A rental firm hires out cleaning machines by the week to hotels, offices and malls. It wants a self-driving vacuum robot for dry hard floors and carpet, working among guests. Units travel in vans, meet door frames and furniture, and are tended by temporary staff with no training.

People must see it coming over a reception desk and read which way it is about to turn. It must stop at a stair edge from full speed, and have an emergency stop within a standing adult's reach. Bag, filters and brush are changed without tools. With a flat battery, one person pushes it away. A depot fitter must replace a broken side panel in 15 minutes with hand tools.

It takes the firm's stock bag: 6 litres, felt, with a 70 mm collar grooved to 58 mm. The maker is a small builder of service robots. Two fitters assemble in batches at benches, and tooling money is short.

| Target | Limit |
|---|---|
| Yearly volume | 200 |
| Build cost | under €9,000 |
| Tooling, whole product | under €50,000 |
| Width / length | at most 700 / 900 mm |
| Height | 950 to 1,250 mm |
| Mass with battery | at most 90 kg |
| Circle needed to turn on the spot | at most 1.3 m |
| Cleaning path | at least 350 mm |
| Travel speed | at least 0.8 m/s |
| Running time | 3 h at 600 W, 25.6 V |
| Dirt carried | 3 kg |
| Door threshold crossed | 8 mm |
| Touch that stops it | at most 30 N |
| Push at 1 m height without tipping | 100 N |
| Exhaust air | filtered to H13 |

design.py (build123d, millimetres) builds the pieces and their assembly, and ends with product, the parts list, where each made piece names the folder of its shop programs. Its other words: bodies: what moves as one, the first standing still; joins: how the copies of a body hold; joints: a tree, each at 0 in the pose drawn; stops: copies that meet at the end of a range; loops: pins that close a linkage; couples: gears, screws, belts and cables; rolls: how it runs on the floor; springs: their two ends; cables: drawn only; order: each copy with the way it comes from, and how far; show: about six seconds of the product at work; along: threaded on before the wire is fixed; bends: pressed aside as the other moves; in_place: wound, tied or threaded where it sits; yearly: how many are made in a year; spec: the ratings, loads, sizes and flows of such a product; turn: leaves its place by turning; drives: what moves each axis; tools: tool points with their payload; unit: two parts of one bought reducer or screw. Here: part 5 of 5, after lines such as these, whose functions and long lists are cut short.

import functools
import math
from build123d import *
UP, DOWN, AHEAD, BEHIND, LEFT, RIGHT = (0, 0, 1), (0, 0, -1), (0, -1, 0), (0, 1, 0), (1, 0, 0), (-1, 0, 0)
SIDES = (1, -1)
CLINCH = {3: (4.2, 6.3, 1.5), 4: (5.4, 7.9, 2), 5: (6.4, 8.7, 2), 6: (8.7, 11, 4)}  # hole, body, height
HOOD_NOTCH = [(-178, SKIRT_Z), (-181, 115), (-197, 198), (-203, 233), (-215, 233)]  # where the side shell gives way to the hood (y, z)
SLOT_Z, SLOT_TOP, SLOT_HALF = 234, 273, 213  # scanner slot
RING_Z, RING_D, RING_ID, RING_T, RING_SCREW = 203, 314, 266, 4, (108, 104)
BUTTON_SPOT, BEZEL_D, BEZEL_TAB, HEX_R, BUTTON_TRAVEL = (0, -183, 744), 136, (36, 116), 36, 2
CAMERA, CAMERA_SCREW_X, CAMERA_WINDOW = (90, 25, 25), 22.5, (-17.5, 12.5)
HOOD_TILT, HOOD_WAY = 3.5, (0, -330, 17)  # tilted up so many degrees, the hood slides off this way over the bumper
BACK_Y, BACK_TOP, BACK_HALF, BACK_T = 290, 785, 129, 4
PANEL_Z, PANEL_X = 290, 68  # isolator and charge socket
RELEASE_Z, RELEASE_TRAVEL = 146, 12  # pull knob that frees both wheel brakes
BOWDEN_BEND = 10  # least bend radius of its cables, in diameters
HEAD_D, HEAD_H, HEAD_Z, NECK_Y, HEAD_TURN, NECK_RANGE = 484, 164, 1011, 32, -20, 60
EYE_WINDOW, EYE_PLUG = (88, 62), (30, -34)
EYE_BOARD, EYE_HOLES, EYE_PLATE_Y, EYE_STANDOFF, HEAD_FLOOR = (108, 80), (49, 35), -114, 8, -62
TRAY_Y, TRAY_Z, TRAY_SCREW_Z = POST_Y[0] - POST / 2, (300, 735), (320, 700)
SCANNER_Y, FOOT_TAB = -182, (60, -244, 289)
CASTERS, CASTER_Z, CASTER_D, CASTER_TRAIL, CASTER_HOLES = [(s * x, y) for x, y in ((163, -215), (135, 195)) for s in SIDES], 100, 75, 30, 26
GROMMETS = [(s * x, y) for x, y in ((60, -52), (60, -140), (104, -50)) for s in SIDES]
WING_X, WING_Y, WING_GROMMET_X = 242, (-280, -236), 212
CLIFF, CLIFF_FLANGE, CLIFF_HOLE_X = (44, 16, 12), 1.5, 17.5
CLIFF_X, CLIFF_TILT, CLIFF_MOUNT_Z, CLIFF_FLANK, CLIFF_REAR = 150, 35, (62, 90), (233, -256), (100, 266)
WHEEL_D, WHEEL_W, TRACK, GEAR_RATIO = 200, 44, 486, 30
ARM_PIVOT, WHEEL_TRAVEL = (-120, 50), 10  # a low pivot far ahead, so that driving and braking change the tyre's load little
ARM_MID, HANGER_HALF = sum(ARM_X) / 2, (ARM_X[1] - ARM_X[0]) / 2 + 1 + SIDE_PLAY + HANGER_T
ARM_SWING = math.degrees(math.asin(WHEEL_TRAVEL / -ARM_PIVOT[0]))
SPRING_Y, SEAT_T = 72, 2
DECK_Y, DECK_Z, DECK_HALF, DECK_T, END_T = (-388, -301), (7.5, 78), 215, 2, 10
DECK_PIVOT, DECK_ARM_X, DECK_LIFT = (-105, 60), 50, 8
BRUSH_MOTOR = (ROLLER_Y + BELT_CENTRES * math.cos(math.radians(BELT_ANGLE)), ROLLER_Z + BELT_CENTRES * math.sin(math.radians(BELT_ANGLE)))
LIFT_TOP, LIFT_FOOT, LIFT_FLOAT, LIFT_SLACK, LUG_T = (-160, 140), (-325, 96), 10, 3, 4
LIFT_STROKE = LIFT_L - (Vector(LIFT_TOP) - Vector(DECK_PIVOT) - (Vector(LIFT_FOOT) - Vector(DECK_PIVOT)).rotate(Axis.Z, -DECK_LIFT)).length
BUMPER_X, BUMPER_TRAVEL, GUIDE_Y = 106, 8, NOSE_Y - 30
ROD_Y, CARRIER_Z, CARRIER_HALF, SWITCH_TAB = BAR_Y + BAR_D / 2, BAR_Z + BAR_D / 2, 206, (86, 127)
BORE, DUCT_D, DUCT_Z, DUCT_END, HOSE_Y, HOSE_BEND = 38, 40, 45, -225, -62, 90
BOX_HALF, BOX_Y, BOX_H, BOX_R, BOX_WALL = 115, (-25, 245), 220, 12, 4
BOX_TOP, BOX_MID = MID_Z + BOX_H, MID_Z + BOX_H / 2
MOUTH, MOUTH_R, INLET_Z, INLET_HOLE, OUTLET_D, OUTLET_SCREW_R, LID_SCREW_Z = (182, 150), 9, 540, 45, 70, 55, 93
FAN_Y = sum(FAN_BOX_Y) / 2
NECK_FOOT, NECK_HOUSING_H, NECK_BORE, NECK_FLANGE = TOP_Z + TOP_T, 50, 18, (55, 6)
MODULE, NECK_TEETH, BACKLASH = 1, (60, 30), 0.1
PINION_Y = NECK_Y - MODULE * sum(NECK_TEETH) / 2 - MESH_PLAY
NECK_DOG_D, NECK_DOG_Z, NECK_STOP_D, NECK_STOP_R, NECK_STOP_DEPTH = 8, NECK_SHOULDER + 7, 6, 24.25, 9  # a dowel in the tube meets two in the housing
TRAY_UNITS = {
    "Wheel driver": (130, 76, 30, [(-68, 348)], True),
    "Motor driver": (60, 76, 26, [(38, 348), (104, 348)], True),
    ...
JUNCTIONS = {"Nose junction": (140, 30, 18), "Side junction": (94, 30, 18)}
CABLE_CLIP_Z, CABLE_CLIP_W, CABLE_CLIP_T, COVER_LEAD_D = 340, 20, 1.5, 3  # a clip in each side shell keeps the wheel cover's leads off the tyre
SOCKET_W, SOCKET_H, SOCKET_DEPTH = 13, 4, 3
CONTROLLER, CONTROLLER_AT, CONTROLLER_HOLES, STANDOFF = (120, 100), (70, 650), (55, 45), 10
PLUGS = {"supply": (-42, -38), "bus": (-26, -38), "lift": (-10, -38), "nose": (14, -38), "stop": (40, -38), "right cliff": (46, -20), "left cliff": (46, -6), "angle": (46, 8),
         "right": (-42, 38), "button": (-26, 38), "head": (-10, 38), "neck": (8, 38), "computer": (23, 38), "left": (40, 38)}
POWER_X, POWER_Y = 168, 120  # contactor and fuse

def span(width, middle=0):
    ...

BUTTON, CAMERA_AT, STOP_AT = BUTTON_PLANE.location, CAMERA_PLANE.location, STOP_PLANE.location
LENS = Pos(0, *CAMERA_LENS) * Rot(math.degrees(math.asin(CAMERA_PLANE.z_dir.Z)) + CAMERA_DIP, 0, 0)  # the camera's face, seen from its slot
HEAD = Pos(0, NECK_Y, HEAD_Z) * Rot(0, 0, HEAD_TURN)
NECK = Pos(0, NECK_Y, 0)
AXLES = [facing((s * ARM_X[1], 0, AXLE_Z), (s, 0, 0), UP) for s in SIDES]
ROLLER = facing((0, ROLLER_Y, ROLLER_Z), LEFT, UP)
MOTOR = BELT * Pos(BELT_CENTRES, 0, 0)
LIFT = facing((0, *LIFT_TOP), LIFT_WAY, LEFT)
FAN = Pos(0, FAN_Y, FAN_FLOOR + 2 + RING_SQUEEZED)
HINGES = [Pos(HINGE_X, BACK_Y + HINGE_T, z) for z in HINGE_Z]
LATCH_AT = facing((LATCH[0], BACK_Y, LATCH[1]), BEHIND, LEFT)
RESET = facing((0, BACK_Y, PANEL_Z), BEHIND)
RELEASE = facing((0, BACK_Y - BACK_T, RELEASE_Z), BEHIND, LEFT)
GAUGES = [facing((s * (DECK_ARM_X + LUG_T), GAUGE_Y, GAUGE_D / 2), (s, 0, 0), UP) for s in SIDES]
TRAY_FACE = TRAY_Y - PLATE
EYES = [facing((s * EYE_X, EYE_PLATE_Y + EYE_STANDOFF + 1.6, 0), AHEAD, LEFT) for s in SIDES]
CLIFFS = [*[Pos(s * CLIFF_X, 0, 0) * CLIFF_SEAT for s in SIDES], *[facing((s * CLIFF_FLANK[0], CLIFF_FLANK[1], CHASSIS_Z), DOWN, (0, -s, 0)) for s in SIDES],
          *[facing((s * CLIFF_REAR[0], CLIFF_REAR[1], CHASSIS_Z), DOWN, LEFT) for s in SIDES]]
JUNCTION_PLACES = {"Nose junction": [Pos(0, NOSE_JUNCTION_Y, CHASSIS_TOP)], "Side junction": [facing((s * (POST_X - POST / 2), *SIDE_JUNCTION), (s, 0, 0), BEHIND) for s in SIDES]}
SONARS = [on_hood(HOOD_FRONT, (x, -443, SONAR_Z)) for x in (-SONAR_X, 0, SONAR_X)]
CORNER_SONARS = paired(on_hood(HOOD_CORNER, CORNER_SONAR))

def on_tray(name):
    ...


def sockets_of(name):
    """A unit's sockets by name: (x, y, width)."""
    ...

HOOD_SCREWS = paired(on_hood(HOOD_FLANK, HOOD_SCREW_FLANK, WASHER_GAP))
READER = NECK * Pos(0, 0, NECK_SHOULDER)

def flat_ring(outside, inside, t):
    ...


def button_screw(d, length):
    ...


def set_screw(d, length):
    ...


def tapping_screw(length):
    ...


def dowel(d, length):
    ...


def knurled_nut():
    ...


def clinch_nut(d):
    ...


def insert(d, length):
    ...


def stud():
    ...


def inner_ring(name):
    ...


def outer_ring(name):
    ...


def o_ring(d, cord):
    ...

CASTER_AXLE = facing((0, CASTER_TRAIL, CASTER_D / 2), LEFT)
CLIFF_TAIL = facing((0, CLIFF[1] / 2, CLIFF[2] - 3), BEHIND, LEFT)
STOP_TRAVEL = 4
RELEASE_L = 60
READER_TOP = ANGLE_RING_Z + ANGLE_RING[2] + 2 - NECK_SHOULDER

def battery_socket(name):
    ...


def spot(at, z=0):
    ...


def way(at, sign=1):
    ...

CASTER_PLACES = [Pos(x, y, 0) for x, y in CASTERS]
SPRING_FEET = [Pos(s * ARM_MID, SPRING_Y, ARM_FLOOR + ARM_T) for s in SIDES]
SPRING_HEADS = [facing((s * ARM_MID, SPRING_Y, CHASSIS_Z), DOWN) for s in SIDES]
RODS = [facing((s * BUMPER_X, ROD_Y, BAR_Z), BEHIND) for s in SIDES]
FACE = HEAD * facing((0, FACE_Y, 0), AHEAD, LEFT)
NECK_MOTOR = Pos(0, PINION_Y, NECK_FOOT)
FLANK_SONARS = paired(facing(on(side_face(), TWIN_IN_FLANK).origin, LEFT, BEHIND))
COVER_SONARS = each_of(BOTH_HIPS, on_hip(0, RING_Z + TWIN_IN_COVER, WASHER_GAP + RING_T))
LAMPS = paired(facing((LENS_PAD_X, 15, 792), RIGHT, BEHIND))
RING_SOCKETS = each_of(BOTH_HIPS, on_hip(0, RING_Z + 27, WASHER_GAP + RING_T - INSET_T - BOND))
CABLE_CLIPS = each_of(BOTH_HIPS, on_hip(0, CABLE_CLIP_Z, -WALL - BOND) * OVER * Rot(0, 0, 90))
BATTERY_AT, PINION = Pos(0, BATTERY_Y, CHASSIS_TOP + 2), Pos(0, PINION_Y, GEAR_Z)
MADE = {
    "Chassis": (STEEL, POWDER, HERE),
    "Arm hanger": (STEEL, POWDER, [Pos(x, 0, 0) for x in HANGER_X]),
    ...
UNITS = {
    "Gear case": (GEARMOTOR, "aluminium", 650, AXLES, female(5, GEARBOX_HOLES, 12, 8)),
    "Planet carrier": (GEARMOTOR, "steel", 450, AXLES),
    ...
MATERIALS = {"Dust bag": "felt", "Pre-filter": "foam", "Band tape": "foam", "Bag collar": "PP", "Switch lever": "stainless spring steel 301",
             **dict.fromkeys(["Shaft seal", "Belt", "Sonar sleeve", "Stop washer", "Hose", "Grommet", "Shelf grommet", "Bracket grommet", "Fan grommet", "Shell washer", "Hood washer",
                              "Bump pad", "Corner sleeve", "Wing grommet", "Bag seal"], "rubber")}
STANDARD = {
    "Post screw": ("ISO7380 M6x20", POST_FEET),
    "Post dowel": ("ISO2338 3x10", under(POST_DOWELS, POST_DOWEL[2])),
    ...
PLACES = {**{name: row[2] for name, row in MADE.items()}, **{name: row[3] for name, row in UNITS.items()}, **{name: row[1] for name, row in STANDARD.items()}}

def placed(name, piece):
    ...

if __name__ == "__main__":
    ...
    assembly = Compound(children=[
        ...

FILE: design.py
        *placed("Boss screw", button_screw(5, 12)),  # Boss screw
        *placed("Scanner screw", button_screw(4, 8)),  # Scanner screw
        *placed("Bracket screw", button_screw(5, 8)),  # Bracket screw
        *placed("Slot post screw", tapping_screw(13)),  # Slot post screw
        *placed("Power screw", button_screw(4, 8)),  # Power screw
        *placed("Unit screw", button_screw(4, 8)),  # Unit screw
        *placed("Controller standoff", flat_ring(CLINCH[3][0], 3, STANDOFF)),  # Controller standoff
        *placed("Controller screw", button_screw(3, 6)),  # Controller screw
        *placed("Box screw", button_screw(4, 8)),  # Box screw
        *placed("Box insert", insert(4, 4)),  # Box insert
        *placed("Elbow seal", o_ring(48, 2)),  # Elbow seal
        *placed("Outlet screw", button_screw(4, 10)),  # Outlet screw
        *placed("Fan box screw", button_screw(5, 12)),  # Fan box screw
        *placed("Fan box nut", clinch_nut(5)),  # Fan box nut
        *placed("Filter stud", stud()),  # Filter stud
        *placed("Filter nut", knurled_nut()),  # Filter nut
        *placed("Neck bearing inner", inner_ring(6805)),  # Neck bearing inner
        *placed("Neck bearing outer", outer_ring(6805)),  # Neck bearing outer
        *placed("Neck screw", button_screw(4, 12)),  # Neck screw
        *placed("Neck motor screw", button_screw(3, 8)),  # Neck motor screw
        *placed("Gear screw", set_screw(4, 12)),  # Gear screw
        *placed("Pinion screw", set_screw(3, 5)),  # Pinion screw
        *placed("Neck dog", dowel(NECK_DOG_D, 20)),  # Neck dog
        *placed("Neck stop", dowel(NECK_STOP_D, 20)),  # Neck stop
        *placed("Reader screw", button_screw(3, 8)),  # Reader screw
        *placed("Head screw", button_screw(4, 16)),  # Head screw
        *placed("Head post screw", tapping_screw(16)),  # Head post screw
        *placed("Eye standoff", flat_ring(CLINCH[3][0], 3, EYE_STANDOFF)),  # Eye standoff
        *placed("Eye screw", button_screw(3, 6)),  # Eye screw
        *placed("Bezel screw", tapping_screw(13)),  # Bezel screw
        *placed("Camera screw", button_screw(3, 6)),  # Camera screw
        *placed("Chest screw", button_screw(4, 10)),  # Chest screw
        *placed("Chest insert", insert(4, 8)),  # Chest insert
        *placed("Cover screw", button_screw(4, 10)),  # Cover screw
        *placed("Cover insert", insert(4, 8)),  # Cover insert
        *placed("Back screw", button_screw(4, 12)),  # Back screw
        *placed("Back nut", clinch_nut(4)),  # Back nut
        *placed("Panel screw", button_screw(4, 10)),  # Panel screw
        *placed("Hinge screw", button_screw(4, 8)),  # Hinge screw
        *placed("Cam screw", button_screw(4, 8)),  # Cam screw
        *placed("Ring screw", button_screw(4, 16)),  # Ring screw
        *placed("Flank screw", button_screw(4, 10)),  # Flank screw
    ])


# ================================================================ harness
def lead(d, colour, *way, bend=3.5):
    """A cable along its corners, rounded to a radius of bend times d. A name among them says which body carries the corners that follow."""
    corners, body = [], "frame"
    for item in way:
        body = item if isinstance(item, str) else body
        corners += [] if isinstance(item, str) else [(body, Vector(item))]
    ways = [(b - a).normalized() for (_, a), (_, b) in zip(corners, corners[1:])]
    through = [(*corners[0], ways[0])]
    for (body, corner), before, after in zip(corners[1:], ways, ways[1:]):
        back = bend * d * math.tan(math.radians(before.get_angle(after)) / 2)
        through += [(body, corner - before * back, before), (body, corner + after * back, after)][:1 + (back > 0.5)]
    through.append((*corners[-1], ways[-1]))
    return {"d": d, "finish": f"{colour} rubber", "through": [[body, [round(v, 2) for v in at], [round(v, 4) for v in to]] for body, at, to in through]}


def point(at, *xyz):
    return tuple((at * Pos(*xyz)).position)


def out_of(at, reach):
    """From the floor of the socket that stands at a place, straight out."""
    return [point(at, 0, 0, z) for z in (SOCKET_H - SOCKET_DEPTH, reach)]


def port(name, key, y, copy=0):
    """From a tray unit's socket out to the plane y in which its cable runs."""
    depth = TRAY_UNITS[name][2]
    return out_of(on_tray(name)[copy] * Pos(*sockets_of(name)[key][:2], depth), TRAY_FACE - depth - y)


def branch(name, key, reach, copy=0):
    return out_of(JUNCTION_PLACES[name][copy] * Pos(*sockets_of(name)[key][:2], JUNCTIONS[name][2]), reach)


def from_battery(key, reach):
    return out_of(BATTERY_AT * battery_socket(key), reach)


def plug(name, y):
    x, z = (a + b for a, b in zip(CONTROLLER_AT, PLUGS[name]))
    return [(x, TRAY_Y - STANDOFF - 1.6, z), (x, y, z)]


def patch(d, colour, start, end, *between):
    return lead(d, colour, *start, *between, *end[::-1])


def flank_run(s, z, y=224):
    """Along the battery's flank, from the back to the tray."""
    return [(s * 190, y, z), (s * 190, -158, z)]


def stud_of(s, k, z):
    """Over the front (-1) or rear (1) stud of the contactor (s = 1) or the fuse (s = -1)."""
    return s * POWER_X, POWER_Y + 20 * k, z


def wheel_leads(s, side):
    (x, y), arm = GROMMETS[s < 0], f"{side} arm"
    climb = lambda i, j: ["frame", (x + s * i, y + j, 163), (x + s * i, y + j, 250), (x + s * i, -158, 262 + j)]
    return [
        lead(7, "black", arm, (s * 73, -9, 140), (x + s * 4, y, 133), *climb(4, 0), *port("Wheel driver", f"{side} motor", -166)[::-1]),
        lead(4, "grey", arm, (s * 48, -31, 100), (x - s * 4, y + 4, 100), *climb(-4, 4), *port("Wheel driver", f"{side} brake", -158)[::-1]),
        lead(4, "grey", arm, (s * 24, -6, 123), (s * 24, -28, 123), (x - s * 4, y - 4, 112), *climb(-4, -4), *port("Wheel driver", f"{side} encoder", -152)[::-1]),
        lead(5, "black", arm, (s * 62, 0, 52), (s * 113, 0, 52), (s * 113, 78, 56), "frame", (s * 5, 170, RELEASE_Z + 3), (s * 3.5, BACK_Y - BACK_T - RELEASE_L, RELEASE_Z + 3), bend=BOWDEN_BEND),  # Bowden cable
    ]


def cliff_tail(k, reach):
    return [point(CLIFFS[k] * CLIFF_TAIL, 0, 0, z) for z in (-SOCKET_DEPTH, reach)]


def guard_leads(s, side):
    """The bumper switch and the three cliff sensors of one side."""
    k, (x, y), into = int(s < 0), GROMMETS[4 + (s < 0)], lambda key, reach: branch("Nose junction", f"{side} {key}", reach)[::-1]
    return [
        lead(3, "yellow", (s * 90, -438, 78), (s * 90, -438, 120), (s * 92, -412, 192), *into("bumper", 18)),
        lead(3, "grey", *cliff_tail(k, 8), (s * 108, -436, 120), (s * 104, -400, 192), *into("cliff", 16)),
        lead(3, "grey", *cliff_tail(k + 2, CLIFF_FLANK[0] - CLIFF[1] / 2 - WING_GROMMET_X), (s * WING_GROMMET_X, CLIFF_FLANK[1], 186), (s * 110, -290, 202), *into("flank", 16)),
        lead(3, "grey", *cliff_tail(k + 4, 7), (s * 90, 240, 156), (s * 90, 20, 156), (x, y, 154), (x, y, 240), (x, -184, 286), (s * 140, -190, 420), *plug(f"{side} cliff", -184)[::-1]),
    ]


def flank_leads(s, side):
    """Lamps and sonars of one side shell: each lead has its plugs, and slack to hold the shell 150 off. The wheel cover's leads are short below their clip: it comes 50 off."""
    k, socket_at = int(s < 0), RING_SOCKETS[s < 0]
    into = lambda key, reach: branch("Side junction", key, reach, k)[::-1]
    clip_x = point(CABLE_CLIPS[k], 0, 0, CABLE_CLIP_T + COVER_LEAD_D / 2)[0]
    held = lambda n: [(clip_x, n * (COVER_LEAD_D / 2 + 0.2), z) for z in span(2 * CABLE_CLIP_W, CABLE_CLIP_Z)]
    return [
        lead(5, "grey", *plug(side, -150), (s * 164, -150, 690), (s * 180, -100, 620), *into("trunk", 30)),
        lead(3, "grey", point(FLANK_SONARS[k], 0, 0, -18), (s * 186, 36, 594), (s * 186, 170, 510), *into("sonar", 28)),
        lead(4, "grey", point(LAMPS[k], 0, 0, 7), (s * 194, 15, 792), (s * 176, 140, 640), (s * 176, 150, 470), *into("lamp", 24)),
        lead(COVER_LEAD_D, "grey", point(COVER_SONARS[k], 8, 0, -18), (s * 272, 0, RING_Z + 3), (s * 276, 10, 250), *held(1), (s * 240, 140, 370), *into("cover sonar", 40)),
        lead(COVER_LEAD_D, "black", point(socket_at, 0, 0, SOCKET_DEPTH - 12), point(socket_at, 0, 0, -21), (s * 274, -26, 262), *held(-1), (s * 240, -120, 370), *into("ring", 44)),
        *[lead(2, colour, (s * 299, n * 32, 327), (s * 298.8, n * 3, 262), (s * 298.6, n * 3, socket_at.position.Z + 5)) for n, colour in zip(SIDES, ("red", "black"))],
    ]


HOOD_CHAIN = [CORNER_SONARS[1], *SONARS, CORNER_SONARS[0]]
sonar_tail = lambda at, x: [tuple(at.position + Vector(x, 0, 3) - Plane(at).z_dir * 22), tuple(at.position + Vector(x, 0, 12) - Plane(at).z_dir * 44)]
in_head = lambda *xyz: point(HEAD, *xyz)
eye_tail = lambda k, x, back: [point(HEAD * EYES[k], x, EYE_PLUG[1], z) for z in (0, -back)]


# ================================================================ product
def all_of(*names):
    return [f"{name}-{k + 1}" for name in names for k in range(len(PLACES[name]))]


def share(k, count, *names):
    """The copies that belong to the k-th of count like units."""
    return [copy for name in names for copy in all_of(name)[k * len(PLACES[name]) // count:(k + 1) * len(PLACES[name]) // count]]


def joined(word, first, second):
    """Each copy of the first with its own copy of the second."""
    firsts, seconds = (all_of(x) if isinstance(x, str) else x for x in (first, second))
    return [[copy, seconds[k * len(seconds) // len(firsts)], word] for k, copy in enumerate(firsts)]


def put(copies, to, travel=40):
    return {"put": all_of(copies) if isinstance(copies, str) else copies, "from": list(to), "travel": travel}


def driven(copies, travel=35, sign=1):
    """Screws, nuts and pins go in along their own z."""
    steps = {}
    for copy in all_of(copies) if isinstance(copies, str) else copies:
        name, k = copy.rsplit("-", 1)
        steps.setdefault(tuple(way(PLACES[name][int(k) - 1], sign)), []).append(copy)
    return [put(group, to, travel) for to, group in steps.items()]


def clipped(name, copies=None):
    return [put([copy], [round(-v, 5) for v in Plane(PLACES[name][int(copy[-1]) - 1]).x_dir], 20) for copy in copies or all_of(name)]


def first(*names):
    return {"put": all_of(*names)}


def group(name, *steps):
    return {"group": name, "steps": list(steps)}


def joint(name, on_body, moves, at, axis, kind="hinge", **more):
    return {"name": name, "type": kind, "on": on_body, "moves": moves, "at": list(at), "axis": list(axis), **more}


def with_nuts(name, nut, k, to):
    """A bracket gets its clinch nuts on the bench, and is then put in its place."""
    title = f"{name.lower()} {k + 1}"
    return [group(title, {"put": [f"{name}-{k + 1}"]}, *driven(share(k, len(PLACES[name]), nut), 10)), put([f"@{title}"], to)]


def drive_steps(k, s, side):
    own, out, back = lambda *names: share(k, 2, *names), (s, 0, 0), (-s, 0, 0)
    return [
        group(f"{side} shaft", {"put": own("Wheel shaft")}, put([own("Wheel bearing inner")[0], own("Wheel bearing outer")[0]], back, 50),
              put([own("Wheel bearing inner")[1], own("Wheel bearing outer")[1]], out, 60), *driven(own("Stub key"))),
        group(f"{side} hub", {"put": own("Bearing housing")}, put([f"@{side} shaft"], back, 100), put(own("Shaft seal"), out, 50), put(own("Hair guard"), out, 50), *driven(own("Wheel key"))),
        group(f"{side} drive", first(f"Swing arm {side}"), *driven(own("Arm bush")), put([f"Spring seat-{k + 1}"], UP),
              put(own("Gear case", "Planet carrier", "Wheel motor", "Wheel rotor", "Wheel brake", "Wheel encoder"), back, 100), put([f"@{side} hub"], out, 50), *driven(own("Gearbox screw"))),
        put(own("Wheel spring"), DOWN, 140), put([f"@{side} drive"], DOWN, 150), *driven([f"Arm pin-{k + 3}"], 110), *clipped("Arm clip", [f"Arm clip-{k + 3}"]),
        put(own("Wheel rim", "Tyre"), out, 90), *driven(own("Hub washer")), *driven(own("Hub lock")), *driven(own("Hub screw")),
    ]


def side_steps(k, s, side):
    own, out, back = lambda *names: share(k, 2, *names), (s, 0, 0), (-s, 0, 0)
    return [
        group(f"{side} lens", first(f"Shoulder lens {side}"), put(own("Shoulder lamp"), back)),
        group(f"{side} flank", first(f"Side shell {side}"), put([f"@{side} lens"], back), put([f"Twin sonar-{k + 1}"], back), put(own("Cable clip"), back), put(own("Band tape"), out), put(f"Trim band {side}", out, 60),
              *driven([f"Shell washer-{k + 9}"])),
        put([f"@{side} flank"], out, 200), *driven(own("Flank screw")),
        group(f"{side} cover", {"put": own("Wheel cover")}, put(own("Light ring"), back), put(own("Cover inset"), back), put(own("Ring light", "Ring socket"), back), put([f"Twin sonar-{k + 3}"], back),
              *driven(all_of("Shell washer")[4 * k:4 * k + 4], sign=-1)),
        put([f"@{side} cover"], out), *driven(own("Ring screw")),
    ]


HANDS = [(0, 1, "left"), (1, -1, "right")]
CASTER_NAMES = ["left caster", "right caster", "left rear caster", "right rear caster"]
SIDE_SHELLS = all_of("Side shell left", "Side shell right")
FLEXIBLE = ["Switch lever", "Hose", "Dust bag", "Belt"]
pieces = {name: {"folder": name.lower().replace(" ", "_"), "material": material, "finish": finish} for name, (material, finish, _) in MADE.items()}
pieces |= {name: {"bought": bought, "finish": finish, "grams": grams, **({"threads": threads[0]} if threads else {})} for name, (bought, finish, grams, _, *threads) in UNITS.items()}
pieces |= {name: {"bought": bought} for name, (bought, _) in STANDARD.items()}
for name, material in MATERIALS.items():
    pieces[name]["material"] = material
for name in FLEXIBLE:
    pieces[name]["flexible"] = True
for name, finish in {"Eye standoff": "blackened steel", "Ring screw": "stainless steel", "Flank screw": "stainless steel"}.items():
    pieces[name]["finish"] = finish

product = {
    "name": "Self-driving floor vacuum robot",
    "yearly": 200,
    "pieces": pieces,
    "bodies": {
        "frame": ["Chassis-1"],
        **{f"{side} arm": [f"Swing arm {side}-1", f"Spring seat-{k + 1}", *share(k, 2, "Arm bush", "Gear case", "Wheel motor", "Wheel brake", "Wheel encoder", "Bearing housing", "Gearbox screw", "Wheel bearing outer", "Shaft seal")] for k, _, side in HANDS},
        **{f"{side} wheel": share(k, 2, "Wheel shaft", "Planet carrier", "Wheel bearing inner", "Hair guard", "Stub key", "Wheel key", "Wheel rim", "Tyre", "Hub washer", "Hub lock", "Hub screw") for k, _, side in HANDS},
        **{f"{side} rotor": share(k, 2, "Wheel rotor") for k, _, side in HANDS},
        **{f"{name} {part}": [f"Caster {part}-{k + 1}"] for k, name in enumerate(CASTER_NAMES) for part in ("fork", "wheel")},
        "deck": all_of("Deck housing", "Deck arm", "Deck lug", "Duct", "Motor plate", "End plate", "Sole plate", "Rear strip", "Strip clamp", "Belt guard", "Deck bush", "Brush motor", "Belt",
                       "Roller bearing outer", "End screw", "Sole screw", "Strip screw", "Strip nut", "Guard screw", "Brush motor screw",
                       "End frame", "Roller cap", "Cap screw", "Cap dowel", "Gauge stud", "Gauge nut") + ["Hose clip-1"],
        **{f"{side} gauge": [f"Gauge wheel-{k + 1}"] for k, _, side in HANDS},
        "roller": all_of("Roller core", "Drive stub", "Idle stub", "Roller key", "Thread guard", "Strip brush", "Roller bearing inner", "Roller pulley") + ["Pulley screw-1"],
        "brush rotor": ["Brush rotor-1", "Motor pulley-1", "Pulley screw-2"],
        "lift case": ["Lift case-1"],
        "lift rod": ["Lift rod-1", "Lift pin-2", "Lift clip-2"],
        "bumper": all_of("Bumper carrier", "Nose bar", "Bar plug", "Bumper rod", "Rod clip", "Centre tab", "End tab", "Tab screw"),
        "fan": ["Fan rotor-1"],
        "head": all_of("Neck tube", "Neck sleeve", "Neck flange", "Neck gear", "Gear screw", "Neck bearing inner", "Head top", "Head bottom", "Face rim", "Visor", "Head base", "Head post", "Eye bracket",
                       "Eye board", "Head screw", "Head post screw", "Eye standoff", "Eye screw", "Neck dog", "Angle ring") + all_of("Shell washer")[10:],
        "neck pinion": all_of("Neck motor shaft", "Slip clutch", "Neck pinion", "Pinion screw"),
        "chest button": all_of("Chest button", "Button plunger"),
        "stop button": ["Stop button-1"],
        "brake release": ["Release knob-1"],
        "door": all_of("Door", "Door leaf", "Latch body", "Latch nut") + all_of("Hinge screw")[4:],
        "latch": all_of("Latch knob", "Latch cam", "Cam screw"),
    },
    "joins": [
        *joined("weld", all_of("Arm hanger", "Deck hanger", "Nose rib", "Lift lug", "Caster stool", "Shell post", "Battery tray"), "Chassis"), *joined("weld", all_of("Fan front", "Fan back"), "Fan box"),
        *joined("press", all_of("Strap nut", "Bracket nut", "Chassis nut", "Cliff nut"), "Chassis"), *joined("press", "Caster nut", "Caster stool"), *joined("press", "Ring nut", "Shell post"), *joined("press", "Stay nut", "Shoulder stay"),
        *joined("glue", all_of("Seat washer")[:8], "Shell post"), *joined("glue", all_of("Seat washer")[8:], "Shoulder stay"),
        *joined("weld", all_of("Deck arm", "Deck lug", "Duct", "Motor plate"), "Deck housing"), *joined("weld", all_of("Bumper carrier", "Bumper rod"), "Nose bar"),
        *joined("press", "Spring seat", all_of("Swing arm left", "Swing arm right") + ["Chassis-1"] * 2),
        *joined("press", "Arm bush", all_of("Swing arm left", "Swing arm right")), *joined("press", "Deck bush", "Deck arm"),
        *joined("press", "Wheel bearing inner", "Wheel shaft"), *joined("press", "Wheel bearing outer", "Bearing housing"), *joined("press", "Shaft seal", "Bearing housing"),
        *joined("press", "Roller bearing outer", all_of("End plate", "Roller cap")), *joined("press", "Strip nut", "Deck housing"), *joined("press", "Cap dowel", "End frame"),
        *joined("press", "Post dowel", all_of("Front post", "Rear post")), *joined("press", "Cliff insert", "Cliff mount"), *joined("glue", "Bump pad", "Chassis"), *joined("glue", "Strip brush", "Roller core"),
        *joined("press", "Neck dog", "Neck tube"), *joined("press", "Neck stop", "Neck housing"), *joined("glue", "Angle ring", "Neck tube"), *joined("press", "Slip clutch", "Neck pinion"),
        *joined("glue", "Roller bearing inner", all_of("Drive stub", "Idle stub")), *joined("glue", "Thread guard", all_of("Drive stub", "Idle stub")),  # retaining compound
        *joined("press", "Neck bearing outer", "Neck housing"), *joined("press", "Neck flange", "Neck tube"),
        *joined("press", all_of("Shelf nut", "Back nut"), "Middle shelf"), *joined("press", "Fan box nut", "Fan box"), *joined("press", "Filter stud", "Fan back"),
        *joined("press", "Controller standoff", "Electronics tray"), *joined("press", "Eye standoff", "Eye bracket"),
        *joined("press", "Box insert", "Dust box"), *joined("press", "Chest insert", all_of("Chest foot", "Chest block")), *joined("press", "Cover insert", "Cover block"),
        *joined("press", all_of("Sonar", "Corner sonar"), all_of("Sonar sleeve", "Corner sleeve")), *joined("glue", "Chest button", "Button plunger"), *joined("glue", "Bar plug", "Nose bar"),
        *joined("press", "Pre-filter", "Dust box"), *joined("press", "Bag seal", "Inlet elbow"), *joined("rests", "Bag drawer", "Dust box"),
        *joined("clamp", "Hose clip", "Hose"), *joined("press", ["Hose-1"] * 2, all_of("Duct", "Inlet elbow")),
        *joined("glue", "Battery pad", "Battery strap"), *joined("glue", "Lid seal", "Box lid"), *joined("glue", all_of("Seal spacer")[:2], "Box lid"),
        *joined("glue", ["Fan gasket-1", "Fan lining-1", "Fan lining-2", "Fan ring-1"], "Fan box"), *joined("glue", ["Fan lining-3"], "Fan front"),
        *joined("glue", all_of("Seal spacer")[2:6] + all_of("Roof spacer"), "Fan box"), *joined("glue", all_of("Seal spacer")[6:], "Fan back"),
        *joined("press", "Hood washer", "Hood screw"), *joined("glue", "Hood keeper", "Hood"), *joined("magnet", "Hood keeper", "Hood magnet"), *joined("glue", "Ring socket", "Cover inset"),
        *joined("glue", all_of("Shell washer")[:8], "Light ring"), *joined("glue", all_of("Shell washer")[8:10], SIDE_SHELLS), *joined("glue", all_of("Shell washer")[10:], "Head bottom"),
        *joined("glue", "Filter seal", "Fan back"), *joined("glue", ["Roof seal-1", "Fan ring-2"], "Top shelf"),
        *joined("glue", all_of("Neck collar", "Chest foot", "Chest block", "Button housing", "Camera mount"), "Chest panel"), *joined("glue", "Camera window", "Camera mount"),
        *joined("glue", all_of("Cover block", "Stop prop"), "Top cover"), *joined("glue", "Door stop", "Back panel"),
        *joined("glue", "Head base", "Head bottom"), *joined("glue", "Head post", "Head top"), *joined("glue", "Face rim", "Visor"), *joined("glue", ["Face rim-2"], "Head bottom"),
        *joined("glue", all_of("Shoulder lens left", "Shoulder lens right"), SIDE_SHELLS), *joined("glue", "Shoulder lamp", all_of("Shoulder lens left", "Shoulder lens right")),

        *joined("glue", "Cable clip", SIDE_SHELLS), *joined("glue", "Band tape", SIDE_SHELLS), *joined("glue", "Band tape", all_of("Trim band left", "Trim band right")),
        *joined("glue", "Twin sonar", all_of("Side shell left", "Side shell right", "Cover inset")),
        *joined("glue", "Light ring", "Wheel cover"), *joined("glue", "Cover inset", "Wheel cover"), *joined("glue", "Ring light", "Wheel cover"),
    ],
    "joints": [
        *[joint(f"{side} arm", "frame", f"{side} arm", (s * ARM_MID, *ARM_PIVOT), LEFT, range=[-ARM_SWING, ARM_SWING]) for _, s, side in HANDS],
        *[joint(f"{side} {part}", f"{side} arm", f"{side} {part}", spot(AXLES[k]), LEFT) for k, _, side in HANDS for part in ("wheel", "rotor")],
        *[joint(f"{name} swivel", "frame", f"{name} fork", spot(at, CASTER_Z - 12), UP) for name, at in zip(CASTER_NAMES, CASTER_PLACES)],
        *[joint(f"{name} wheel", f"{name} fork", f"{name} wheel", spot(at * CASTER_AXLE), LEFT) for name, at in zip(CASTER_NAMES, CASTER_PLACES)],
        joint("deck", "frame", "deck", (0, *DECK_PIVOT), RIGHT, flexes="Hose-1"),  # it turns on two pins, and bends the hose as it rises
        joint("lift case", "frame", "lift case", (0, *LIFT_TOP), RIGHT),
        joint("lift", "lift case", "lift rod", (0, *LIFT_FOOT), way(LIFT, -1), "slide", range=[-LIFT_SLACK, LIFT_STROKE]),  # at work it stands right out: the deck rests on its gauge wheels, and follows dips of 8
        *[joint(f"{side} gauge", "deck", f"{side} gauge", spot(GAUGES[k]), LEFT) for k, _, side in HANDS],
        joint("roller", "deck", "roller", spot(ROLLER), LEFT),
        joint("brush rotor", "deck", "brush rotor", spot(MOTOR), LEFT),
        joint("fan", "frame", "fan", spot(FAN), UP),
        joint("bumper", "frame", "bumper", spot(RODS[0]), BEHIND, "slide", range=[0, BUMPER_TRAVEL]),  # struck at one end, it swings 2 degrees in its slots
        joint("neck", "frame", "head", spot(NECK, NECK_FOOT), UP, range=[-NECK_RANGE - HEAD_TURN, NECK_RANGE - HEAD_TURN]),
        joint("neck pinion", "frame", "neck pinion", spot(NECK_MOTOR), UP),
        joint("chest button", "frame", "chest button", spot(BUTTON), way(BUTTON, -1), "slide", range=[0, BUTTON_TRAVEL], holds_by=["Button switch-1", "Button plunger-1"]),
        joint("stop button", "frame", "stop button", spot(STOP_AT), way(STOP_AT, -1), "slide", range=[0, STOP_TRAVEL], holds_by=["Stop switch-1", "Stop button-1"]),
        joint("brake release", "frame", "brake release", spot(RELEASE), BEHIND, "slide", range=[0, RELEASE_TRAVEL], holds_by=["Release body-1", "Release knob-1"]),
        joint("door", "frame", "door", spot(HINGES[0]), UP, range=[0, 180], after={"latch": 90}, holds_by="hand"),
        joint("latch", "door", "latch", spot(LATCH_AT), BEHIND, range=[0, 90], holds_by=["Latch body-1", "Latch knob-1"]),
    ],
    "stops": [
        *[{"joint": f"{side} arm", "at": end * ARM_SWING, "between": [f"Swing arm {side}-1", f"{stop}-{k + 1}"]} for k, _, side in HANDS for end, stop in zip(SIDES, ("Bump pad", "Stop sleeve"))],
        *[{"joint": "neck", "at": s * NECK_RANGE - HEAD_TURN, "between": ["Neck dog-1", f"Neck stop-{k + 1}"]} for k, s, _ in HANDS],
        {"joint": "bumper", "at": 0, "between": ["Rod clip-1", "Bumper guide-1"]},
        {"joint": "bumper", "at": BUMPER_TRAVEL, "between": ["Bumper rod-1", "Bumper guide-1"]},
        {"joint": "door", "at": 0, "between": ["Door-1", "Door stop-1"]},
    ],
    "loops": [{"between": ["lift rod", "deck"], "at": [0, *LIFT_FOOT], "axis": list(LEFT)}],  # the deck hangs on this pin at the end of a slot, along which it rides up over a threshold
    "couples": [
        *[{"follows": f"{side} rotor", "drive": f"{side} wheel", "ratio": GEAR_RATIO, "between": share(k, 2, "Wheel rotor", "Planet carrier"), "unit": True} for k, _, side in HANDS],
        {"follows": "brush rotor", "drive": "roller", "between": ["Motor pulley-1", "Roller pulley-1"], "belt": "Belt-1"},
        {"follows": "neck pinion", "drive": "neck", "ratio": -NECK_TEETH[0] / NECK_TEETH[1], "between": ["Neck pinion-1", "Neck gear-1"]},
    ],
    "springs": [
        *[{"copy": f"Wheel spring-{k + 1}", "from": [f"{side} arm", spot(SPRING_FEET[k], SEAT_T)], "to": ["frame", spot(SPRING_HEADS[k], SEAT_T)]} for k, _, side in HANDS],
        *[{"copy": f"Bumper spring-{k + 1}", "from": ["bumper", spot(at, 2)], "to": ["frame", spot(at, GUIDE_Y - ROD_Y)]} for k, at in enumerate(RODS)],
    ],
    "bends": [[lever, "Bumper carrier-1"] for lever in all_of("Switch lever")],
    "rolls": {"along": list(AHEAD), "wheels": [*[[f"{side} wheel", f"Tyre-{k + 1}"] for k, _, side in HANDS], *[[f"{name} wheel", f"Caster wheel-{k + 1}"] for k, name in enumerate(CASTER_NAMES)],
                                               *[[f"{side} gauge", f"Gauge wheel-{k + 1}"] for k, _, side in HANDS]]},
    "drives": [
        *[{"joint": f"{side} wheel", "by": share(k, 2, "Wheel motor", "Wheel rotor"), "rated": 9, "peak": 18, "speed": 570, "brake": True} for k, _, side in HANDS],
        {"joint": "lift", "by": ["Lift case-1", "Lift rod-1"], "rated": 200, "peak": 300, "speed": 10},
        {"joint": "roller", "by": ["Brush motor-1", "Brush rotor-1"], "rated": 0.45, "peak": 1, "speed": 13500},
        {"joint": "fan", "by": ["Fan housing-1", "Fan rotor-1"], "rated": 0.19, "peak": 0.25, "speed": 120000},
        {"joint": "neck", "by": ["Neck motor-1", "Neck motor shaft-1"], "rated": 0.8, "peak": 1.6, "speed": 90},
    ],
    "tools": [{"on": "Dust box-1", "at": [0, sum(BOX_Y) / 2, BOX_MID], "payload_kg": 3}],
    # Rails:
    #   25.6 V, 60 A  battery > fuse > isolator > the contactor's input stud (7 mm single cores, 10 mm2); the charge socket goes to the battery's own port
    #   25.6 V, 57 A  contactor > drive block > a fuse and a two-core lead (4 mm2) for each driver: wheels 30 A (2 x 13 A peak), brush 15 A (11 A), fan 25 A (20 A)
    #   25.6 V, 8 A   the contactor's input stud > logic block > 12 V converter (fuse 7.5 A), 5 V converter (3 A), safety relay and contactor coil (2 A)
    #   12 V, 10 A    converter > computer (2.1 A, and through it scanner and camera, 0.6 A), base controller (its own fuse of 5 A)
    #   12 V, 3 A     base controller > a contact of the safety relay > the bridges of lift (1.5 A) and neck (1.3 A peak)
    #   12 V, 0.5 A   base controller > a resettable fuse for each side > ring light and shoulder lamp
    #   5 V, 5 A      converter > modem (1 A), speaker (0.6 A)
    #   5 V, 1 A      the base controller's own regulator > eye boards (0.4 A), sonars, cliff sensors, neck encoders, button lamp
    # Wheel motors, brakes and encoders: wheel driver, three leads a side. Brush motor and fan: a motor driver each, with their Hall lines in the same lead.
    # Lift, neck motor with both its encoders, eyes, lamps, chest button, sonars, cliff sensors and bumper switches: base controller, partly through the junctions. Scanner, camera, modem and speaker: computer.
    # CAN: base controller > fan driver > brush driver > wheel driver > battery.
    # Stop button, the charge socket's interlock and the brake release's switch open the safety relay, until the reset button is pressed. Its six contacts cut at once: the contactor's coil,
    # the safe-torque-off inputs of the three drivers, the wheel brakes' coils (so the brakes fall in whatever the coasting fan feeds back), and the rail of lift and neck, by which the controller learns of it.
    # Bumper and cliff sensors brake the robot and make it back off. From 1 m/s it stops in 190; the nose's sensors see a drop 288 ahead of the casters. It reverses and turns at 0.3 m/s.
    "cables": [
        lead(7, "red", *from_battery("plus", 32), (-168, 228, 300), stud_of(-1, 1, 262), stud_of(-1, 1, 206)),
        lead(7, "red", stud_of(-1, -1, 206), stud_of(-1, -1, 236), (-190, 226, 226), (-120, 232, 250), (-84, 212, 304), (-84, 246, 304)),
        lead(7, "red", (-52, 246, 276), (-52, 216, 276), (20, 222, 238), (172, 232, 250), stud_of(1, 1, 262), stud_of(1, 1, 234)),
        lead(7, "black", *from_battery("minus", 62), (-150, 244, 352), *flank_run(-1, 344, 190), *port("Distribution block", "minus", -172)[::-1]),
        patch(5, "black", port("Distribution block", "link", -152), port("Distribution block", "minus", -152, 1)),
        lead(5, "red", stud_of(1, 1, 234), stud_of(1, 1, 280), *flank_run(1, 280, 60), (150, -196, 400), *port("Distribution block", "plus", -196, 1)[::-1]),
        lead(7, "red", stud_of(1, -1, 234), stud_of(1, -1, 296), *flank_run(1, 296, 20), (140, -206, 380), *port("Distribution block", "plus", -206)[::-1]),
        *[patch(8, "black", port("Distribution block", k + 1, y), port(name, "supply", y, copy)) for k, (name, copy, y) in enumerate([("Wheel driver", 0, -160), ("Motor driver", 0, -160), ("Motor driver", 1, -172)])],
        *[patch(4, "yellow", port("Safety relay", key, y), port(name, "stop", y, copy)) for key, name, copy, y in [("wheels", "Wheel driver", 0, -182), ("brush", "Motor driver", 0, -156), ("fan", "Motor driver", 1, -156)]],
        patch(4, "yellow", port("Safety relay", "controller", -170), plug("stop", -170)),
        lead(4, "yellow", (84, 246, 276), (84, 230, 276), *flank_run(1, 246), (150, -188, 330), *port("Safety relay", "charger", -188)[::-1]),
        lead(4, "yellow", (POWER_X, POWER_Y - 35, 200), (POWER_X, POWER_Y - 55, 200), *flank_run(1, 262, 30), (160, -180, 350), *port("Safety relay", "contactor", -180)[::-1]),
        lead(4, "yellow", point(RESET, 0, 0, -24), (0, 238, PANEL_Z), (10, 222, 320), *flank_run(1, 322), *port("Safety relay", "reset", -166)[::-1]),
        lead(4, "yellow", point(RELEASE, 0, 4, -RELEASE_L), (0, 170, RELEASE_Z - 4), (84, 60, 150), (98, -50, 152), (98, -50, 230), (84, -198, 290), *port("Safety relay", "release", -214)[::-1]),
        lead(5, "yellow", point(STOP_AT, 0, 0, -46), point(STOP_AT, 0, 0, -84), (74, 90, 824), (74, -40, 824), (74, -40, 756), (146, -110, 748), (146, -168, 560), *port("Safety relay", "button", -168)[::-1]),
        patch(4, "black", port("Distribution block", 3, -162, 1), port("Safety relay", "supply", -162)),
        patch(5, "black", port("Distribution block", 2, -174, 1), port("Converter 12V", "supply", -174)),
        patch(5, "black", port("Distribution block", 1, -162, 1), port("Converter 5V", "supply", -162)),
        patch(5, "black", port("Converter 12V", "computer", -164), port("Computer", "supply", -164)),
        patch(5, "black", port("Converter 12V", "controller", -150), plug("supply", -150)),
        patch(4, "black", port("Converter 5V", "modem", -140), port("Modem", "supply", -140)),
        patch(3, "black", port("Converter 5V", "speaker", -158), port("Speaker", "supply", -158)),
        patch(3, "grey", port("Computer", "sound", -164), port("Speaker", "sound", -164)),
        patch(4, "blue", port("Computer", "network", -158), port("Modem", "network", -158)),
        patch(4, "blue", port("Computer", "controller", -164), plug("computer", -164)),
        patch(4, "blue", plug("bus", -178), port("Motor driver", "bus in", -196, 1)),
        patch(4, "blue", port("Motor driver", "bus out", -140, 1), port("Motor driver", "bus in", -140)),
        patch(4, "blue", port("Motor driver", "bus out", -144), port("Wheel driver", "bus in", -144)),
        lead(4, "blue", *from_battery("bus", 20), (-80, 220, 372), *flank_run(-1, 372, 220), *port("Wheel driver", "bus out", -176)[::-1]),
        lead(9, "black", *from_battery("charge", 34), (16, 240, 330), (4, 250, 206), (PANEL_X, 266, 206), (PANEL_X, 266, PANEL_Z - 33)),  # the loop lets the back panel come off far enough to unplug it
        lead(4, "blue", *[point(CAMERA_AT * LENS, 0, 0, -CAMERA[2] - z) for z in (0, 22)], *port("Computer", "camera", -174)[::-1]),
        lead(5, "blue", (0, SCANNER_Y, 205), (0, -150, 205), (-10, -188, 320), *port("Computer", "scanner", -188)[::-1]),
        *wheel_leads(1, "left"), *wheel_leads(-1, "right"),
        lead(7, "black", "deck", (111, *BRUSH_MOTOR), (72, *BRUSH_MOTOR), (72, -270, 96), "frame", (60, -140, 118), (60, -140, 250), (58, -166, 276), *port("Motor driver", "motor", -166)[::-1]),
        lead(4, "black", "lift case", point(LIFT, -50, 0, 34), point(LIFT, -78, 0, 34), "frame", (-78, -168, 112), (-60, -140, 124), (-60, -140, 250), (-20, -222, 330), (30, -222, 450), *plug("lift", -186)[::-1]),
        lead(8, "black", (40, FAN_Y - 33, 750), (72, 104, 750), (72, 20, 750), (168, -30, 690), (176, -120, 420), (172, -160, 296), *port("Motor driver", "motor", -160, 1)[::-1]),
        lead(4, "black", (10, PINION_Y, 840), (66, -40, 840), (66, -40, 752), (66, -124, 748), *plug("neck", -124)[::-1]),
        lead(3, "grey", point(READER, 0, -26, READER_TOP), point(READER, 0, -26, READER_TOP + 14), (70, -34, 850), (70, -34, 762), (120, -118, 752), *plug("angle", -126)[::-1]),
        lead(5, "black", *plug("head", -126), (48, -120, 748), (20, -50, 744), (0, -14, 724), (0, NECK_Y, 724), (0, NECK_Y, 800), "head", in_head(0, 0, -80), in_head(0, 0, -22), *eye_tail(0, EYE_PLUG[0], 40)[::-1]),
        lead(4, "black", "head", *eye_tail(0, -EYE_PLUG[0], 22), *eye_tail(1, EYE_PLUG[0], 22)[::-1]),
        lead(3, "grey", point(BUTTON, 0, 0, -48), point(BUTTON, 0, 0, -62), *plug("button", -122)[::-1]),
        *[lead(3, "grey", *sonar_tail(a, 3), *sonar_tail(b, -3)[::-1]) for a, b in zip(HOOD_CHAIN, HOOD_CHAIN[1:])],
        lead(3, "grey", *sonar_tail(SONARS[2], 0), (160, -214, 212), (110, -214, 212), (50, -270, 212), *branch("Nose junction", "hood", 26)[::-1]),  # with a loop, for the hood to slide off
        lead(6, "grey", *branch("Nose junction", "trunk", 30), (70, -240, 200), (70, -152, 200), (78, -160, 288), (76, -216, 336), (84, -212, 480), *plug("nose", -194)[::-1]),
        *guard_leads(1, "left"), *guard_leads(-1, "right"), *flank_leads(1, "left"), *flank_leads(-1, "right"),
    ],
    # Service by hand: bag (in its drawer) and filters through the door. Roller: two thumb screws free the hood, which is tilted off its magnets and drawn forward; two more free the roller cap,
    # and the roller slides out to the right. To push the robot, pull the knob at its back and twist it.
    # With tools: battery behind the back panel (unplug, two screws, pull it out by its handles); fuses and sockets behind the right side shell; eye boards under the head's top half.
    "order": [
        first("Chassis"), *driven(all_of("Strap nut", "Bracket nut", "Chassis nut", "Cliff nut"), 10), put(all_of("Arm hanger", "Deck hanger", "Nose rib", "Lift lug"), DOWN, 130), put("Battery tray", UP),
        *[step for k in range(4) for step in with_nuts("Caster stool", "Caster nut", k, DOWN)],
        *[step for k in range(4) for step in with_nuts("Shell post", "Ring nut", k, (SIDES[k // 2], 0, 0))], put(all_of("Grommet", "Wing grommet"), UP),
        *[group(f"post {k + 1}", {"put": [post]}, put([f"Post dowel-{k + 1}"], DOWN)) for k, post in enumerate(all_of("Front post", "Rear post"))],
        *[put([f"@post {k + 1}"], UP) for k in range(4)], *driven("Post screw"),
        put(all_of("Contactor", "Fuse", "Nose junction"), UP), *driven(all_of("Power screw") + all_of("Junction screw")[:2]),
        put(all_of("Release body", "Release knob"), BEHIND, 70), put("Release nut", AHEAD, 70), put(all_of("Cliff sensor")[2:], DOWN), *driven(all_of("Cliff screw")[4:]),
        *[put(share(k, 4, "Caster plate", "Caster fork", "Caster wheel"), DOWN) for k in range(4)], *driven("Caster screw"),
        put(all_of("Spring seat")[2:] + all_of("Bump pad"), DOWN), put("Stop sleeve", DOWN, 120), *driven(all_of("Arm pin")[:2], 110), *clipped("Arm clip", all_of("Arm clip")[:2]),
        *[step for hand in HANDS for step in drive_steps(*hand)],
        put("Bumper guide", AHEAD), *driven("Guide screw"), *[put(share(k, 2, "Bumper switch", "Switch lever"), (-s, 0, 0)) for k, s, _ in HANDS], *driven("Switch screw"),
        *[group(f"{side} cliff", {"put": share(k, 2, "Cliff mount")}, *driven(share(k, 2, "Cliff insert"), 10), *driven([f"Cliff sensor-{k + 1}"]), *driven(share(k, 6, "Cliff screw"))) for k, _, side in HANDS],
        put(["@left cliff"], AHEAD), put(["@right cliff"], AHEAD), *driven("Mount screw"), put("Hood boss", AHEAD), *driven("Boss screw"), *driven("Hood magnet"),
        put(all_of("Lift case", "Lift rod"), DOWN), *driven(["Lift pin-1"]), *clipped("Lift clip", ["Lift clip-1"]),
        group("roller", first("Roller core"), put("Strip brush", LEFT, 410)),
        *[group(f"{side} stub", first(("Drive stub", "Idle stub")[k]), put(share(k, 2, "Thread guard"), (-s, 0, 0)), *driven(share(k, 2, "Roller key"))) for k, s, side in HANDS],
        *[group(f"{side} end", first(("End plate", "Roller cap")[k]), put(share(k, 2, "Roller bearing inner", "Roller bearing outer"), (-s, 0, 0)), put([f"@{side} stub"], (-s, 0, 0), 50)) for k, s, side in HANDS],
        group("end frame", first("End frame"), *driven("Cap dowel")),
        group("deck", first("Deck housing"), put(all_of("Deck arm", "Duct"), BEHIND), put(all_of("Deck lug", "Motor plate"), UP), *driven("Strip nut", 10), *driven("Deck bush"),
              put(["@left end"], LEFT, 60), put(["@end frame"], RIGHT), *driven("End screw"), put("Sole plate", DOWN), *driven("Sole screw"),
              put(["@roller"], RIGHT, 430), put(["@right end"], RIGHT, 60), *driven("Cap screw"),
              *[{"put": all_of(name), "path": [[0, 4, 0], [0, 0, -30]]} for name in ("Rear strip", "Strip clamp")], *driven("Strip screw"), put(all_of("Brush motor", "Brush rotor"), RIGHT), *driven("Brush motor screw"),
              put(all_of("Roller pulley", "Motor pulley"), LEFT), *driven("Pulley screw", 25),
              {"put": ["Belt-1"], "in_place": "threaded"},  # hung over the motor's pulley and slid onto the roller's, with the motor down its slots
              put("Belt guard", LEFT), *driven("Guard screw"), *[put(share(k, 2, "Gauge stud", "Gauge wheel"), (s, 0, 0)) for k, s, _ in HANDS], *driven("Gauge nut", 15)),
        put(["@deck"], DOWN, 150), *driven("Deck pin", 15), *clipped("Deck clip"), {"put": ["Lift pin-2"], "path": [[98, 0, 0], [0, 0, 150]]}, *clipped("Lift clip", ["Lift clip-2"]),
        group("scanner", first("Scanner bracket"), *driven("Bracket grommet", 12), put(all_of("Scanner", "Slot post"), AHEAD, 120), *driven("Scanner screw"), *driven("Slot post screw")),
        put(["@scanner"], UP), *driven("Bracket screw"),
        put("Battery", BEHIND, 330), put("Battery pad", UP), put("Battery strap", UP, 220), *driven("Strap screw", 15),  # the pad comes stuck to the strap
        group("elbow", first("Inlet elbow"), put("Elbow seal", BEHIND)),
        group("box", first("Dust box"), *driven("Box insert", 10), put(["@elbow"], AHEAD, 50), *driven(all_of("Box screw")[4:])),
        group("middle shelf", first("Middle shelf"), *driven("Shelf nut", 10), *driven("Back nut", 10), *driven("Side junction"), *driven(all_of("Junction screw")[2:]),
              put(["@box"], UP, 60), *driven(all_of("Box screw")[:4])),
        put(["@middle shelf"], UP, 430), *driven("Shelf screw"), put(["Hose clip-1"], BEHIND), put(["Hose clip-2"], DOWN, 30), {"put": ["Hose-1"], "in_place": "threaded"},
        group("fan back", first("Fan back"), *driven("Filter stud", 55, -1)),
        group("fan box", first("Fan box"), *driven("Fan box nut", 10), put("Fan front", AHEAD), put(["@fan back"], BEHIND), put("Fan gasket", DOWN), put(all_of("Seal spacer")[2:6], DOWN), put("Filter seal", BEHIND),
              put(all_of("Seal spacer")[6:], BEHIND, 55), *driven("Fan grommet"), put("Fan lining", UP, 160), put(["Fan ring-1"], UP, 160), put("Roof spacer", UP)),
        put(["@fan box"], UP, 170), *driven("Outlet screw", 160), put(all_of("Fan housing", "Fan rotor"), UP, 160),
        group("neck", first("Neck housing"), put(["Neck bearing inner-1", "Neck bearing outer-1"], DOWN), put(all_of("Neck spacer", "Neck sleeve"), UP, 50), put(["Neck bearing inner-2", "Neck bearing outer-2"], UP),
              put(all_of("Neck stop", "Angle reader"), UP), *driven("Reader screw")),
        group("pinion", first("Neck pinion"), put("Slip clutch", DOWN)),
        group("top shelf", first("Top shelf"), put("Shelf grommet", UP), put(["Roof seal-1", "Fan ring-2"], DOWN), put(["@neck"], UP), *driven("Neck screw"), put(all_of("Neck motor", "Neck motor shaft"), UP), *driven("Neck motor screw"),
              put(["@pinion"], DOWN), *driven("Pinion screw")),
        put(["@top shelf"], UP, 60), *driven(all_of("Top shelf screw", "Fan box screw")),
        group("tray", first("Electronics tray"), *driven("Controller standoff", 15, -1), put(all_of("Base controller", *TRAY_UNITS), AHEAD), *driven("Controller screw"), *driven("Unit screw")),
        put(["@tray"], AHEAD), *driven("Tray screw"), *[step for k, s, _ in HANDS for step in with_nuts("Shoulder stay", "Stay nut", k, (s, 0, 0))], *driven("Stay screw"),
        {"put": ["Pre-filter-1"], "path": [[0, 0, -70], [0, 220, 0]]}, group("drawer", first("Bag drawer"), put(all_of("Dust bag", "Bag collar", "Bag seal"), UP, 160)), put(["@drawer"], BEHIND, 320),
        group("lid", first("Box lid"), put(["Lid seal-1", *all_of("Seal spacer")[:2]], AHEAD)), put(["@lid"], BEHIND), *driven("Lid screw"),
        put("Exhaust filter", BEHIND, 55), put("Filter grille", BEHIND), *driven("Filter nut"),
        group("cover block", first("Cover block"), *driven("Cover insert", 10)),
        group("top cover", first("Top cover"), put(["@cover block"], AHEAD), *driven(["Stop washer-1"]), put(all_of("Stop switch", "Stop button"), way(STOP_AT), 60), *driven(["Stop washer-2"], 50, -1), *driven("Stop nut", 45, -1),
              put("Stop prop", DOWN, 130)),
        put(["@top cover"], UP, 160), *driven("Cover screw"),
        group("camera", first("Camera mount"), put("Camera window", LEFT, 110), put("Depth camera", LEFT, 110), *driven("Camera screw")),
        group("button", first("Button housing"), put(all_of("Button switch", "Button plunger"), way(BUTTON), 60), *driven("Button nut", 35, -1), *driven("Chest button")),
        group("chest", first("Chest panel"), put("Neck collar", DOWN, 110), put("Chest foot", BEHIND), put("Chest block", DOWN), *driven("Chest insert", 10),
              put(["@camera"], way(CAMERA_AT, -1)), put(["@button"], way(BUTTON, -1)), *driven("Bezel"), *driven("Bezel screw")),
        put(["@chest"], UP, 700), *driven("Chest screw"),
        group("spindle", first("Neck tube"), *driven("Neck dog"), put("Angle ring", UP, 110), put("Neck flange", UP)),
        group("eyes", first("Eye bracket"), *driven("Eye standoff", 15, -1), *driven("Eye board", sign=-1), *driven("Eye screw")),
        group("face", first("Visor"), put(["Face rim-1"], way(FACE)), put(["Face rim-2"], way(FACE))),
        group("crown", first("Head top"), put("Head post", DOWN)),
        group("head", first("Head bottom"), put("Head base", UP), put(["@spindle"], DOWN), put(["@eyes"], UP, 80), *driven("Head screw"), put(["@crown"], UP, 150), put(["@face"], way(FACE)),
              *driven(all_of("Shell washer")[10:]), *driven("Head post screw")),
        put(["@head"], UP, 200), put("Neck gear", DOWN), *driven("Gear screw"),
        group("bumper", first("Nose bar"), put("Bumper carrier", UP), put("Bumper rod", BEHIND), put(all_of("Centre tab", "End tab"), BEHIND), *driven("Tab screw"), *driven("Bar plug"), put("Bumper spring", BEHIND, 70)),
        put(["@bumper"], AHEAD, 80), *clipped("Rod clip"),
        group("hood", first("Hood"), *driven(all_of("Sonar sleeve", "Corner sleeve")), *driven(all_of("Sonar", "Corner sonar")), *driven("Hood keeper", sign=-1)),
        {"put": ["@hood"], "path": [list(HOOD_WAY)], "turn": {"at": [0, HOOD_NOTCH[3][0] - 1, SLOT_Z - 2], "axis": list(RIGHT), "angle": HOOD_TILT}},
        *[group(f"{side} hood screw", {"put": share(k, 2, "Hood screw")}, *driven(share(k, 2, "Hood washer"), sign=-1)) for k, _, side in HANDS],
        *[put([f"@{side} hood screw"], way(HOOD_SCREWS[k])) for k, _, side in HANDS],
        group("door", first("Door"), put(all_of("Latch body", "Latch knob"), BEHIND), put("Latch nut", AHEAD)),
        group("back", first("Back panel"), put(all_of("Door stop", "Isolator", "Charge socket"), AHEAD), *driven("Panel screw"), put("Reset button", BEHIND), put("Reset nut", AHEAD),
              put(["@door"], BEHIND), put("Latch cam", AHEAD), *driven("Cam screw"), *[put(share(k, 2, "Hinge leaf", "Door leaf"), BEHIND) for k in range(2)], *driven("Hinge screw")),
        put(["@back"], BEHIND, 80), *driven("Back screw"),
        *driven("Seat washer", 10), *[step for hand in HANDS for step in side_steps(*hand)],
    ],
    "show": [
        {"light": True, "move": {"neck": -HEAD_TURN, "lift": LIFT_STROKE}, "seconds": 1},
        {"move": {"roll": 150, "neck": 55}, "seconds": 1.2},
        {"move": {"lift": 0, "neck": -HEAD_TURN, "roller": 360, "fan": 720}, "seconds": 1},
        {"move": {"roll": 600, "roller": 2880, "fan": 5760, "neck": -25}, "seconds": 2.2, "steady": True},
        {"move": {"neck": 0, "roller": 3240, "fan": 6480}, "seconds": 0.8},
    ],
    "spec": {
        "grams": 80000,
        "volts": 25.6, "watts": 600, "run_hours": 3,
        "flows": [{"of": "air", "in": [0, DECK_Y[1] + 6, DUCT_Z], "out": [0, BOX_Y[0] + 24, INLET_Z], "bore": BORE - 4}],
    },
}
